Subject: Right-angle fitting to take fibre duct down into racks

Hello,

We install overhead duct for optical fibre in data halls. We need a vertical right-angle fitting that turns a level run of duct downward, usually into a rack. We expect to use 20,000 a year.

It joins two lengths of our duct. This is an open-topped channel, 50.8 mm square outside with 2 mm walls, cut square on site. Each duct has its own brackets. The fitting must push on by hand and hold without fixings. Where a joint has to be locked, we use our snap rivets, which need 8.1 mm holes. Ideally the complete fitting stays on the first duct unaided while the installer fetches the second.

The surface that the cables turn over must have a radius of at least 50.8 mm. A full 2 m drop pulls on it with 30 N, for years. Cables are added while the others are live, so the fitting must open along its whole length without tools, with no more than 40 N of hand force, and leave the cables lying where they are. Once shut, it must stay shut until somebody means to open it.

Runs lie close together and near the ceiling. Please keep within 200 mm in length and in height, 75 mm in width and 160 g in all.

It is used indoors, above people and equipment. The material must meet UL 94 V-0 and the fitting UL 2024A. It must be yellow, our mark for single-mode fibre.

Regards

# The design

**What the cables and the installer ask**

Three load cases follow from the brief.

- Cables: a tension of 30 N over a quarter turn pushes the fitting 30 N down onto the lower duct and 30 N sideways onto the level one.
- Opening: a hand works the latches many times, with ducts fitted and cables live.
- Fitting: for a short while the whole elbow hangs on one level duct.

**Design decisions**

1. **A channel with its floor on the inside of the bend and a lid on the outside.** The duct is open on top, so its open side runs round the outside of a downward turn. The cables hang on the floor, and the lid carries none of them. A tube split down its middle plane loses, because taking off one half removes half the floor from under live cables.

2. **A floor radius of 50.8 mm, the least allowed.** The section is 52.8 mm deep and each straight leg is 74.8 mm long, so the fitting measures 48.8 + 52.8 + 74.8 = 176.4 mm each way. A 75 mm floor would be kinder to the cables, but it makes this 200.6 mm, over the limit.

3. **Flame-retardant ABS with 2 mm walls.** The two pieces hold about 124 cm³, which at 1.18 g/cm³ is 146 g. Walls of 2.5 mm would bring it to about 180 g. Walls of 1.5 mm would have (1.5/2)³ = 42 % of the stiffness, and the grip on the duct depends on that stiffness. The cables press on the floor with 30/50.8 = 0.59 N per mm of bend. Spread over the 53.3 mm between the walls, this bends the floor to 0.59 × 53.3/8 ÷ (2²/6) = 5.9 MPa, or 12 MPa if they bunch in the middle. ABS yields at about 40 MPa.

4. **Three tongues at each end: one inside the duct, two outside.**
   - A spigot wholly inside the duct would narrow the cable path from 46.8 to 42.8 mm. A sleeve wholly outside would leave the duct's cut floor edge under the cables.
   - So the floor tongue lies inside and covers that edge, and the side tongues grip the duct's walls from outside. The duct's corners pass through slits between them. The slits end in a 1.5 mm radius, because the stress peaks there.
   - The floor tongue stands 1.4 mm above the floor of the bend. Its top falls to that floor over 12 mm, on an arc of 50.8 mm radius, so the cable limit holds there too.

5. **A grip that comes from the side tongues' own spring.** They stand 50.9 mm apart at the shoulder and 48.6 mm apart behind the lead-in at the tip, so a 50.8 mm duct spreads them. The mouth is 51.9 mm wide and takes a duct about 0.5 mm off centre. The lower lead-in is 6 mm high and keeps the grip off the duct's stiff corner. The duct's floor stops on a square shoulder: 30 N on 1.1 × 43 mm is 0.6 MPa. Each tongue has an 8.1 mm hole, 19 mm from its end, for a snap rivet.

6. **Latches that flex the tall walls, not the lid.**
   - Screws need tools and can fall into a rack. A hinge needs a straight edge, and this edge is curved.
   - Snap hooks on the lid's skirts would have to bend 2 mm in 7 mm of free depth, a strain of 1.5 × 2 × 2/7² = 12 %. ABS springs back from about 1.2 %.
   - So the tabs sit on the channel's walls, and the hand squeezes these just below the skirts. A tab must move in by 2.9 mm. Taken 41 mm above the wall's root, that is 1.5 × 2 × 2.9/41² = 0.5 %. The closed latch puts no lasting load on the walls, so creep doesn't weaken it.

7. **Four tabs in four windows, two on each leg.** Each tab lies 0.3 mm above the sill of its window and covers the skirt's full 2 mm thickness. Its underside is square, so a pull on the lid doesn't cam it out. The two pairs lie at right angles: the upper pair stops the lid from rising and the lower pair stops it from moving outward. The lid leaves along the bisector of the bend, so the windows' ends towards the bend slant within 3° of that line.

8. **Skirts that follow the body.** They are about 65 mm wide round the bend and 60 mm over the tongues, with a slanted ramp between. The tabs set the greatest width, 66.6 mm.

9. **Two ribs under the duct at each end.** On one level duct the elbow's 1.4 N acts about 72 mm beyond the duct's end and tips it with 100 N mm, but the grip holds only an estimated 70 N mm.
   - So two ribs reach 20 mm out from under the floor, below the duct. They bear up against it 18 mm from its end with 100/18 = 5.6 N, even without the grip. At their roots, 8 mm deep and about 1.6 mm thick, this is 100 ÷ (2 × 1.6 × 8²/6) = 3 MPa.
   - The duct's floor has 0.5 mm of play over them, so the elbow sinks by about 1.6° before they bear.
   - They stand 15 mm from the middle, clear of the rivet hole. The floor tongue enters the duct 18 mm ahead of them and guides it into the gap.

**Making 20,000 a year**

Both pieces are injection moulded. At a minute a shot, a year's need is about 330 hours for each, so one cavity each is enough.

- **Base:** the tool opens along the bisector.
  - The walls lean out by 1.5°, which gives about 1° of draft along that pull.
  - A slide on each side carries the pins of the side rivet holes.
  - The floor holes have small flats where the mould halves shut on each other, so they need no slide.
  - A core at each end is drawn out along the leg before the tool opens. Its two blades leave the gaps for the duct between the ribs and the floor tongue.
  - The gate sits on a flat in the rim at mid-bend, up to 0.6 mm deep, so its mark can't hold the lid off.
- **Cover:** a two-plate tool opens along the same line. The windows cut through the corner of lid and skirt, so cavity and core shut on each other there and no slide is needed. The gate is in a skirt at mid-bend.
- **Bought parts:** none. Duct and rivets are the customer's.

**Putting it together**

1. Mould and trim both pieces; check for warp, flash and blocked holes.
2. Try both ends with a sample of duct.
3. Squeeze the walls, seat the cover along the bisector and let go.
4. See that all four tabs show in their windows, then pack.

On site, the ducts are pushed on and riveted if wanted. The cover comes off, the cables are laid in, and the cover goes back on.

**Check against the brief**

| Target | Verdict |
|---|---|
| Turning surface 50.8 mm or more | Met where the cables turn: 50.8 mm on the bend and on the falls from the tongues; they cross the tongues' tips nearly straight |
| 200 mm long and high | Met: 176.4 mm each |
| 75 mm wide | Met: 66.6 mm over the tabs |
| 160 g | Met: 146 g |
| 30 N from the cables | Met for strength: 12 MPa at most in the floor; creep over the years to be tested |
| 8.1 mm rivet holes | Met: six |
| Pushes on by hand and holds without fixings | To be tested; about 5 N to push on or pull off is estimated |
| Opens whole, without tools, cables in place | Met by geometry; repeated opening isn't settled, as the tightest duct may overstrain the slit ends |
| 40 N to open | To be tested; about 20 N is estimated with ducts fitted |
| Stays shut | Met by geometry, with four square tabs over their sills; the pull that they hold is to be tested |
| Complete fitting stays on one duct unaided | Met by calculation: the ribs under the duct hold the 100 N mm with 5.6 N, at 3 MPa. Since it hangs above people, a sample must stay up on one duct before release |
| UL 94 V-0, yellow | Yellow: met by the colour. V-0: not shown until a grade is named that is listed V-0 in this yellow at the thinnest section; the ribs narrow to about 1.4 mm, and the bevelled edges of the skirts and side tongues to under 1 mm |
| UL 2024A | To be tested on the finished fitting |

**Trade-offs accepted and points still open**

- The grip alone doesn't hold the elbow on one duct, and a tighter one would strain the slit ends more. The ribs that do hold it cost a drawn core at each end of the base's tool.
- The ribs are made for the elbow's own weight. On one duct, a push of about 9 N down on its far side brings them to yield, so nothing may be laid in it or hung on it until the second duct is in.
- The grip relaxes as the ABS creeps. Whether it still holds without fixings after years is open: the grip that is left must be worked out, and tested on aged samples, before release. Joints that may be disturbed should be riveted.
- With ducts fitted, squeezing strains the slit ends to an estimated 1.0 %, and the tightest duct may take them just past 1.2 % for a moment. ABS doesn't fully spring back from that, so this isn't settled: the slits need a larger end radius or the side tongues less grip, and then a cycle test.
- The cut ends of the duct's side walls lie open inside the channel, so they must be deburred.
- The cables cross a 2 mm step with rounded edges at each floor tongue's tip.
- The floor tongues' roots are 3.4 mm thick and the ribs join the floor there, so slight sink marks are accepted below and above them.
- Nothing seals: the slits stay open.

design.py (build123d, millimetres) builds the pieces and their assembly, and ends with product, the parts list, where each made piece names the folder of its shop programs. Its other words: bodies: what moves as one, the first standing still; joints: a tree, each at 0 in the pose drawn; after: joints that move first; holds_by: the pair that keeps a setting, or hand, or load; stops: copies that meet at the end of a range; order: each copy with the way it comes from, and how far; show: about six seconds of the product at work; stands: false if it is held, hung or bolted down; mounted: what a wall, door or bench holds; comes_out: pulls right out; part_of: the larger machine; limbs: a latch, tab or flap that bends as part of its piece; carries: the load of its use; yearly: how many are made in a year; spec: the ratings, loads, sizes and flows of such a product; tools: tool points with their payload.

FILE: design.py
"""Outside vertical 90 degree elbow for 50 x 50 mm fibre duct: a moulded base and its latched cover."""

from math import atan, degrees, radians, tan

from build123d import *


# Both pieces have their origin at the centre of the bend. R_ sizes are measured from it,
# _HALF sizes from the middle plane, and lengths along a leg from the start of the bend.
SIZE = 176.4
DEPTH = 52.8
WALL = 2
EDGE = 0.5  # radius on free edges
BLEND = 2  # radius on creases
PLAY = 0.3
RUN_OUT = 4  # length over which a lead-in fades away
LEAN = tan(radians(1.5))  # draft of walls and skirts
R_FLOOR = 50.8  # least bend radius of the fibre
R_UNDER = R_FLOOR - WALL
R_LID = R_UNDER + DEPTH
R_RIM = R_LID - WALL
LEG = SIZE - R_LID

# Base
BODY_HALF = 28.6
CORNER = 3
RIM_END, RIM_FOOT = 28, 38  # between them the rim falls to the tongues
R_GATE = R_RIM - 0.6  # a short flat on the rims at mid-bend keeps the gate mark off the lid

# Duct ends, for the maker's 2 x 2 inch duct and its snap rivets. The floor tongue lies inside the duct,
# the side tongues grip its walls from outside, and its corners pass through the slits to the shoulder.
DUCT, DUCT_WALL = 50.8, 2  # outside, each way
HEADROOM = 0.6  # between the duct's rims and the lid
TONGUE = 38.1
SHOULDER = LEG - TONGUE

# Side tongues
ROOT_HALF = DUCT / 2  # inner face, before the relief
RELIEF = 0.3  # it starts so much wider, so that the duct doesn't wedge the end of the slit open
GRIP, GRIP_AT = 0.55, 4.5  # it swells inward to press on the duct, near the root and above the lower lead-in
CREST_RADIUS = 50  # of that swell
GRIP_HALF = ROOT_HALF - GRIP
TOE = tan(radians(1))  # toe-in: it gives draft, and keeps the tongues near the duct as the grip spreads them
TIP_HALF = GRIP_HALF - (TONGUE - GRIP_AT) * TOE
SIDE_LEAD = (1.7, 2.5)
LOW_LEAD = (SIDE_LEAD[0], 6)  # the same inside the lower edge; its height keeps the grip off the stiff corner
KNEE = 1.8  # the wall steps in on the inside so far before the shoulder, to back the root
R_TONGUE_LOW = R_FLOOR + 2.5
R_TONGUE_TOP = R_LID - 6
TONGUE_CORNER, SLIT_RADIUS = 1, 1.5

# Floor tongues
FLOOR_TONGUE_HALF = 21.6
R_SEAT = R_RIM - HEADROOM - (DUCT - DUCT_WALL)  # underside, on the duct's floor
R_FLOOR_TONGUE = R_SEAT + WALL
FLOOR_LEAD = (0.7, 1.5)  # lead-in under the tip, high and along
SEAT_RADIUS = 0.3  # under the root; a deburred duct clears it
FALL = 15  # degrees of arc over which the top sinks into the floor

# Ribs below the duct's floor: they hold the elbow up while it hangs on one duct
RIB = 20  # reach beyond the shoulder
RIB_AT = 15  # from the middle plane, clear of the rivet
RIB_DEPTH = 8
RIB_RUN = 12  # length over which the foot rises into the floor, flatter than the mould's pull
RIB_LEAD = (1, 2)  # lead-in over the tip, high and along
R_RIB = R_SEAT - DUCT_WALL - 0.5  # top, with play for the duct

# Rivet holes
HOLE = 8.1
HOLE_FLAT = 2.4  # at each side of a floor hole, where the mould halves pass each other
HOLE_AT = LEG - 19
R_HOLE = R_LID - 26

# Cover
END_HALF = 29.7  # the narrow skirts lie against the side tongues once a duct spreads these
WIDE_HALF = 32.4
R_SKIRT = R_LID - 9
LID_EDGE = 0.8
RAMP_TOP, RAMP_FOOT = 35.5, 46  # where the ramp leaves the narrow skirt
RAMP_RUN = 3.5
SKIRT_LEAD = (1.4, 2.5)  # lead-in inside the skirt under each window, across and high
LEAD_TO = 39  # where it ends, past the tab as the cover is offered along the bisector

# Latches: two on each wall; those on the far wall mirror the near ones
TAB_HALF = 33.3
TAB_THICK = 2.3
TAB_FROM, TAB_TO = 5, 27
TAB_LEAD = (2.5, 1.8)
R_TAB = R_RIM - TAB_THICK
R_SILL = R_TAB - PLAY
WINDOW_FROM, WINDOW_TO = 2, 28
SLANT = 1 / tan(radians(42))  # the ends towards the bend lie 3 degrees off the bisector
SQUEEZE = 4.2  # degrees that a wall bends to free its tab

BISECTOR = Plane((0, 0, 0), x_dir=(1, 0, 0), z_dir=(0, 1, -1))


def flank(half, r0, r1):
    """Corners of a filled half section that is half wide at r0 and widens towards r1."""
    return [(0, r0), (half, r0), (half + abs(r1 - r0) * LEAN, r1), (0, r1)]


def slanted(start, end, r_top, r_low):
    """Side outline of a tab or window: square towards the duct, slanted towards the bend."""
    return [(-end, r_top), (-end, r_low), (-start - (r_top - r_low) * SLANT, r_low), (-start, r_top)]


def ramp_plane():
    """The slanted face between the cover's narrow and wide skirts."""
    top = Vector(END_HALF, -RAMP_TOP, R_LID)
    foot = Vector(END_HALF + (R_LID - R_SKIRT) * LEAN, -RAMP_FOOT, R_SKIRT)
    return Plane(top, z_dir=(foot - top).cross(Vector(WIDE_HALF - END_HALF, RAMP_RUN, 0)))


def wedge(across, along):
    """Section of the cut that chamfers an inside corner lying at the origin."""
    return [(across, 0), (-across / 2, 1.5 * along), (-across / 2, 0)]


def lead_in(size, half, r, start, end, toe=0):
    """The cut that chamfers the inside of a lower edge; it runs out towards start and end."""
    with BuildPart() as lead:
        for at, drop in ((start, size[1]), (start + RUN_OUT, 0), (end - RUN_OUT, 0), (end, size[1])):
            with BuildSketch(Plane.XZ.offset(at)), Locations((half - (at - start - RUN_OUT) * toe, r - drop)):
                Polygon(*wedge(*size), align=None)
        loft(ruled=True)
    return lead.part


def elbow(half_leg):
    """A whole piece from one half of its level leg: both legs and the bend between them."""
    with BuildPart() as piece:
        add(half_leg)
        mirror(about=Plane.YZ)
        section = piece.faces().sort_by(Axis.Y)[-1]
        mirror(about=BISECTOR)
        revolve(section, -Axis.X, 90)
    return piece.part


def base_outside():
    """Half of one leg of the base, filled. The wall steps in to the side tongue at 45 degrees."""
    root = (ROOT_HALF + WALL, -SHOULDER)
    with BuildPart() as body:
        with BuildSketch(Plane.XZ) as section:
            Polygon(*flank(BODY_HALF, R_UNDER, R_RIM), align=None)
            fillet(section.vertices().sort_by_distance((BODY_HALF, R_UNDER))[0], CORNER)
        extrude(amount=LEG)
        with BuildSketch() as plan:
            Polygon((0, 0), (0, -LEG), (root[0] - TONGUE * TOE, -LEG), root, (root[0] - root[1], 0), align=None)
            fillet(plan.vertices().sort_by_distance(root)[0], BLEND)
        extrude(amount=R_RIM, mode=Mode.INTERSECT)
        fillet(body.edges().sort_by_distance((TAB_HALF, CORNER - SHOULDER, R_HOLE))[0], BLEND / 2)
    return body.part


def base_room():
    """The room inside it, blended wherever a cable slides."""
    root, crest = (ROOT_HALF + RELIEF, KNEE - SHOULDER), (GRIP_HALF, -SHOULDER - GRIP_AT)
    with BuildPart() as room:
        with BuildSketch(Plane.XZ):
            Polygon(*flank(BODY_HALF - WALL + WALL * LEAN, R_FLOOR, R_RIM), align=None)
        extrude(amount=LEG)
        with BuildSketch() as plan:
            Polygon((0, 0), (0, -LEG), (TIP_HALF, -LEG), crest, root, (root[0] - root[1], 0), align=None)
            fillet(plan.vertices().sort_by_distance(root)[0], BLEND + WALL)
            fillet(plan.vertices().sort_by_distance(crest)[0], CREST_RADIUS)
        extrude(amount=R_RIM, mode=Mode.INTERSECT)
        fillet(room.edges().sort_by_distance((TAB_HALF, CORNER - SHOULDER, R_HOLE))[0], CORNER)
        fillet(room.faces().sort_by(Axis.Z)[0].edges().sort_by(Axis.X)[-1], BLEND)
    return room.part


def floor_tongue():
    """Half of the floor tongue. Its top falls to the floor at the fibre's least bend radius."""
    top, sunk = R_FLOOR_TONGUE, R_UNDER + EDGE
    with BuildPart() as tongue:
        with BuildSketch(Plane.YZ) as side:
            with BuildLine():
                foot = JernArc((-SHOULDER, top), (1, 0), R_FLOOR, -FALL) @ 1
                Polyline(foot, (foot.X, sunk), (-SHOULDER, sunk), (-SHOULDER, R_SEAT), (FLOOR_LEAD[1] - LEG, R_SEAT),
                         (-LEG, R_SEAT + FLOOR_LEAD[0]), (-LEG, top), (-SHOULDER, top))
            make_face()
            fillet(side.vertices().sort_by_distance((-SHOULDER, R_SEAT))[0], SEAT_RADIUS)
        extrude(amount=FLOOR_TONGUE_HALF)
        fillet([e for e in tongue.edges() if e.center().X > 0 and e.center().Y < -SHOULDER], EDGE)
        # Rivet hole: a circle that runs out into the two flats
        with BuildSketch(Plane((0, -HOLE_AT, R_SEAT))):
            with BuildLine():
                turn = 2 * degrees(atan(HOLE_FLAT / HOLE))
                arc = CenterArc((0, 0), HOLE / 2, turn, 90 - turn)
                Polyline(arc @ 1, (0, 0), (HOLE / 2, 0), (HOLE / 2, HOLE_FLAT / 2), arc @ 0)
            make_face()
            mirror(about=Plane.XZ)
        extrude(amount=WALL, mode=Mode.SUBTRACT)
    return tongue.part


def duct_rib():
    """A rib that starts under the floor and reaches out below the duct; both its sides have draft."""
    tip, low, sunk = SHOULDER + RIB, R_RIB - RIB_DEPTH, R_UNDER + EDGE
    with BuildPart() as rib:
        with BuildSketch(Plane.XZ), Locations((RIB_AT, 0)):
            Polygon((0, R_FLOOR - WALL / 2 / LEAN), (WALL / 2, R_FLOOR), (-WALL / 2, R_FLOOR), align=None)
        extrude(amount=LEG)
        with BuildSketch(Plane.YZ):
            Polygon((-SHOULDER, sunk), (-SHOULDER, R_RIB), (RIB_LEAD[1] - tip, R_RIB), (-tip, R_RIB - RIB_LEAD[0]),
                    (-tip, R_RIB - RIB_DEPTH / 2), (-SHOULDER, low), (RIB_RUN - SHOULDER, sunk), align=None)
        extrude(amount=TAB_HALF, mode=Mode.INTERSECT)
    return rib.part


def tab():
    """A latch tab, from inside the wall to its bevelled tip."""
    with BuildPart() as latch:
        with BuildSketch(Plane.YZ.offset(TAB_HALF)):
            Polygon(*slanted(TAB_FROM, TAB_TO, R_RIM, R_TAB), align=None)
        extrude(amount=BODY_HALF - TAB_HALF)
        tip = latch.faces().sort_by(Axis.X)[-1]
        chamfer(tip.edges().sort_by(Axis.Z)[1:], TAB_LEAD[1], TAB_LEAD[0], reference=tip)
    return latch.part


def make_base():
    with BuildPart() as leg:
        add(base_outside())
        add(base_room(), mode=Mode.SUBTRACT)
        # Side outline: the rim falls away under the cover's ramp, and the slit parts the tongue from the floor
        with BuildSketch(Plane.YZ) as side:
            Polygon((0, 0), (0, R_RIM), (-RIM_END, R_RIM), (-RIM_FOOT, R_TONGUE_TOP), (-LEG, R_TONGUE_TOP),
                    (-LEG, R_TONGUE_LOW), (-SHOULDER, R_TONGUE_LOW), (-SHOULDER, 0), align=None)
            fillet(side.vertices().group_by(Axis.X)[0], TONGUE_CORNER)
            fillet(side.vertices().sort_by_distance((-SHOULDER, R_TONGUE_LOW))[0], SLIT_RADIUS)
        extrude(amount=TAB_HALF, mode=Mode.INTERSECT)
        # Free edges are rounded, but for the rim's outer edge, which is the parting line
        places = [(TIP_HALF, -HOLE_AT, R_TONGUE_TOP), (BODY_HALF, -HOLE_AT, R_TONGUE_TOP),
                  (TIP_HALF, -RIM_END - WALL, R_RIM), (TIP_HALF, -TAB_FROM, R_RIM)]
        fillet([leg.edges().sort_by_distance(place)[0] for place in places], EDGE)
        # Lead-in for the duct, along the side tongue's tip and lower edge
        with BuildSketch(Plane.XY.offset(R_TONGUE_LOW)), Locations((TIP_HALF, -LEG)):
            Polygon(*wedge(*SIDE_LEAD), align=None)
        extrude(amount=R_RIM - R_TONGUE_LOW, mode=Mode.SUBTRACT)
        add(lead_in(LOW_LEAD, GRIP_HALF, R_TONGUE_LOW, SHOULDER + GRIP_AT - RUN_OUT, LEG + 2 * RUN_OUT, TOE), mode=Mode.SUBTRACT)
        add(floor_tongue())
        # Rivet hole in the side tongue
        with Locations(Plane.YZ.offset(ROOT_HALF) * Pos(-HOLE_AT, R_HOLE)):
            Cylinder(HOLE / 2, 4 * WALL, mode=Mode.SUBTRACT)
        # Latch tab, with a fillet under its root
        add(tab())
        fillet(leg.edges(Select.NEW).filter_by(Axis.Y).sort_by(Axis.Z)[0], EDGE)
        add(duct_rib())
    with BuildPart() as base:
        add(elbow(leg.part))
        # Flat for the gate
        split(bisect_by=Plane((0, 0, 0), z_dir=(0, 1, 1)).offset(R_GATE), keep=Keep.BOTTOM)
    return base.part


def cover_body(inset=0):
    """Half of one leg of the cover, filled: its outside, or with inset the room under the lid."""
    with BuildPart() as body:
        with BuildSketch(Plane.XZ):
            Polygon(*reversed(flank(WIDE_HALF - inset, R_LID - inset, R_SKIRT)), align=None)
        extrude(amount=LEG)
        split(bisect_by=ramp_plane().offset(-inset), keep=Keep.BOTTOM)
        with BuildSketch(Plane.XZ):
            Polygon(*reversed(flank(END_HALF - inset, R_LID - inset, R_SKIRT)), align=None)
        extrude(amount=LEG)
        fillet(body.faces().filter_by(ramp_plane()).edges().sort_by(SortBy.LENGTH)[-2:], BLEND)
        corner = body.faces().sort_by(Axis.Z)[-1].edges().filter_by_position(Axis.X, ROOT_HALF, TAB_HALF)
        fillet(corner, EDGE if inset else LID_EDGE)
    return body.part


def make_cover():
    with BuildPart() as leg:
        add(cover_body())
        add(cover_body(WALL), mode=Mode.SUBTRACT)
        # The skirt's edge is rounded, and bevelled inside where the tab comes up
        foot = leg.faces().sort_by(Axis.Z)[0]
        fillet(foot.edges().filter_by_position(Axis.Y, -LEG, 0, inclusive=(False, False)), EDGE)
        add(lead_in(SKIRT_LEAD, WIDE_HALF - WALL + (R_RIM - R_SKIRT) * LEAN, R_SKIRT, WINDOW_FROM, LEAD_TO), mode=Mode.SUBTRACT)
        # Latch window through the corner of lid and skirt
        with BuildSketch(Plane.YZ.offset(END_HALF)) as window:
            Polygon(*slanted(WINDOW_FROM, WINDOW_TO, R_LID, R_SILL), align=None)
            fillet(window.vertices().group_by(Axis.Y)[0], EDGE)
        extrude(amount=TAB_HALF - END_HALF, mode=Mode.SUBTRACT)
        fillet(leg.edges(Select.LAST).filter_by(Axis.Y).group_by(Axis.Z)[-1].sort_by(Axis.X)[0], LID_EDGE)
    return elbow(leg.part)


if __name__ == "__main__":
    assembly = Compound(children=[
        Location((0, 0, LEG)) * make_base(),  # Base-1
        Location((0, 0, LEG)) * make_cover(),  # Cover-1
    ])


def latch(name, side, level):
    """The wall behind one tab as a limb: it bends inward about the line where it leaves the floor."""
    root, tab_at = R_UNDER + CORNER, -(TAB_FROM + TAB_TO) / 2
    x = sorted((side * (FLOOR_TONGUE_HALF + 1), side * (TAB_HALF + 1)))
    y, z = ((-LEG - 1, R_LID), (root, R_LID)) if level else ((root, R_LID), (-LEG - 1, root))
    at_y, at_z = (tab_at, root) if level else (root, tab_at)
    return {"name": name, "of": "Base-1", "box": list(zip(x, y, z)), "range": [0, SQUEEZE],
            "at": [side * (BODY_HALF - WALL / 2), at_y, LEG + at_z], "axis": [0, -side, 0] if level else [0, 0, side]}


LATCHES = [latch("upper left latch", -1, True), latch("upper right latch", 1, True),
           latch("lower left latch", -1, False), latch("lower right latch", 1, False)]
SQUEEZED = {limb["name"]: SQUEEZE for limb in LATCHES}
RELAXED = dict.fromkeys(SQUEEZED, 0)
OUTWARD = list(Vector(0, 1, 1).normalized())
LIFT = 50

product = {
    "name": "Outside vertical 90 degree elbow for 50 x 50 mm fibre raceway",
    "yearly": 20000,
    "pieces": {
        "Base": {"folder": "base", "material": "ABS V0", "finish": "#f8e214 plastic"},
        "Cover": {"folder": "cover", "material": "ABS V0", "finish": "#f8e214 plastic"},
    },
    "bodies": {"base": ["Base-1"], "cover": ["Cover-1"]},
    "limbs": LATCHES,
    "joints": [{"name": "lift", "type": "slide", "on": "base", "moves": "cover", "at": [0, 0, SIZE], "axis": OUTWARD,
                "range": [0, LIFT], "comes_out": True, "after": SQUEEZED, "holds_by": "hand"}],
    "stops": [{"joint": "lift", "at": 0, "between": ["Cover-1", "upper left latch"]}],
    "order": [{"put": ["Base-1"]}, {"put": ["Cover-1"], "from": OUTWARD, "travel": LIFT}],
    "show": [
        {"move": SQUEEZED, "seconds": 0.7},
        {"move": {"lift": LIFT}, "seconds": 1.5},
        {"move": RELAXED, "seconds": 0.7},
        {"move": SQUEEZED, "seconds": 0.7},
        {"move": {"lift": 0}, "seconds": 1.5},
        {"move": RELAXED, "seconds": 0.7},
    ],
    "carries": [{"on": ["Base-1"], "newtons": 30}],  # a 2 m drop of cable at the greatest fill, 60%
    "stands": False,
    "mounted": ["Base-1"],  # it lies in the two ducts and grips them; snap rivets may be added
    "part_of": "overhead fibre raceway",
    "spec": {"size": [67.3, SIZE, SIZE], "grams": 140,
             "swap": {"pull": OUTWARD, "grip": "Cover-1", "release": "upper left latch", "tools": False}},
}
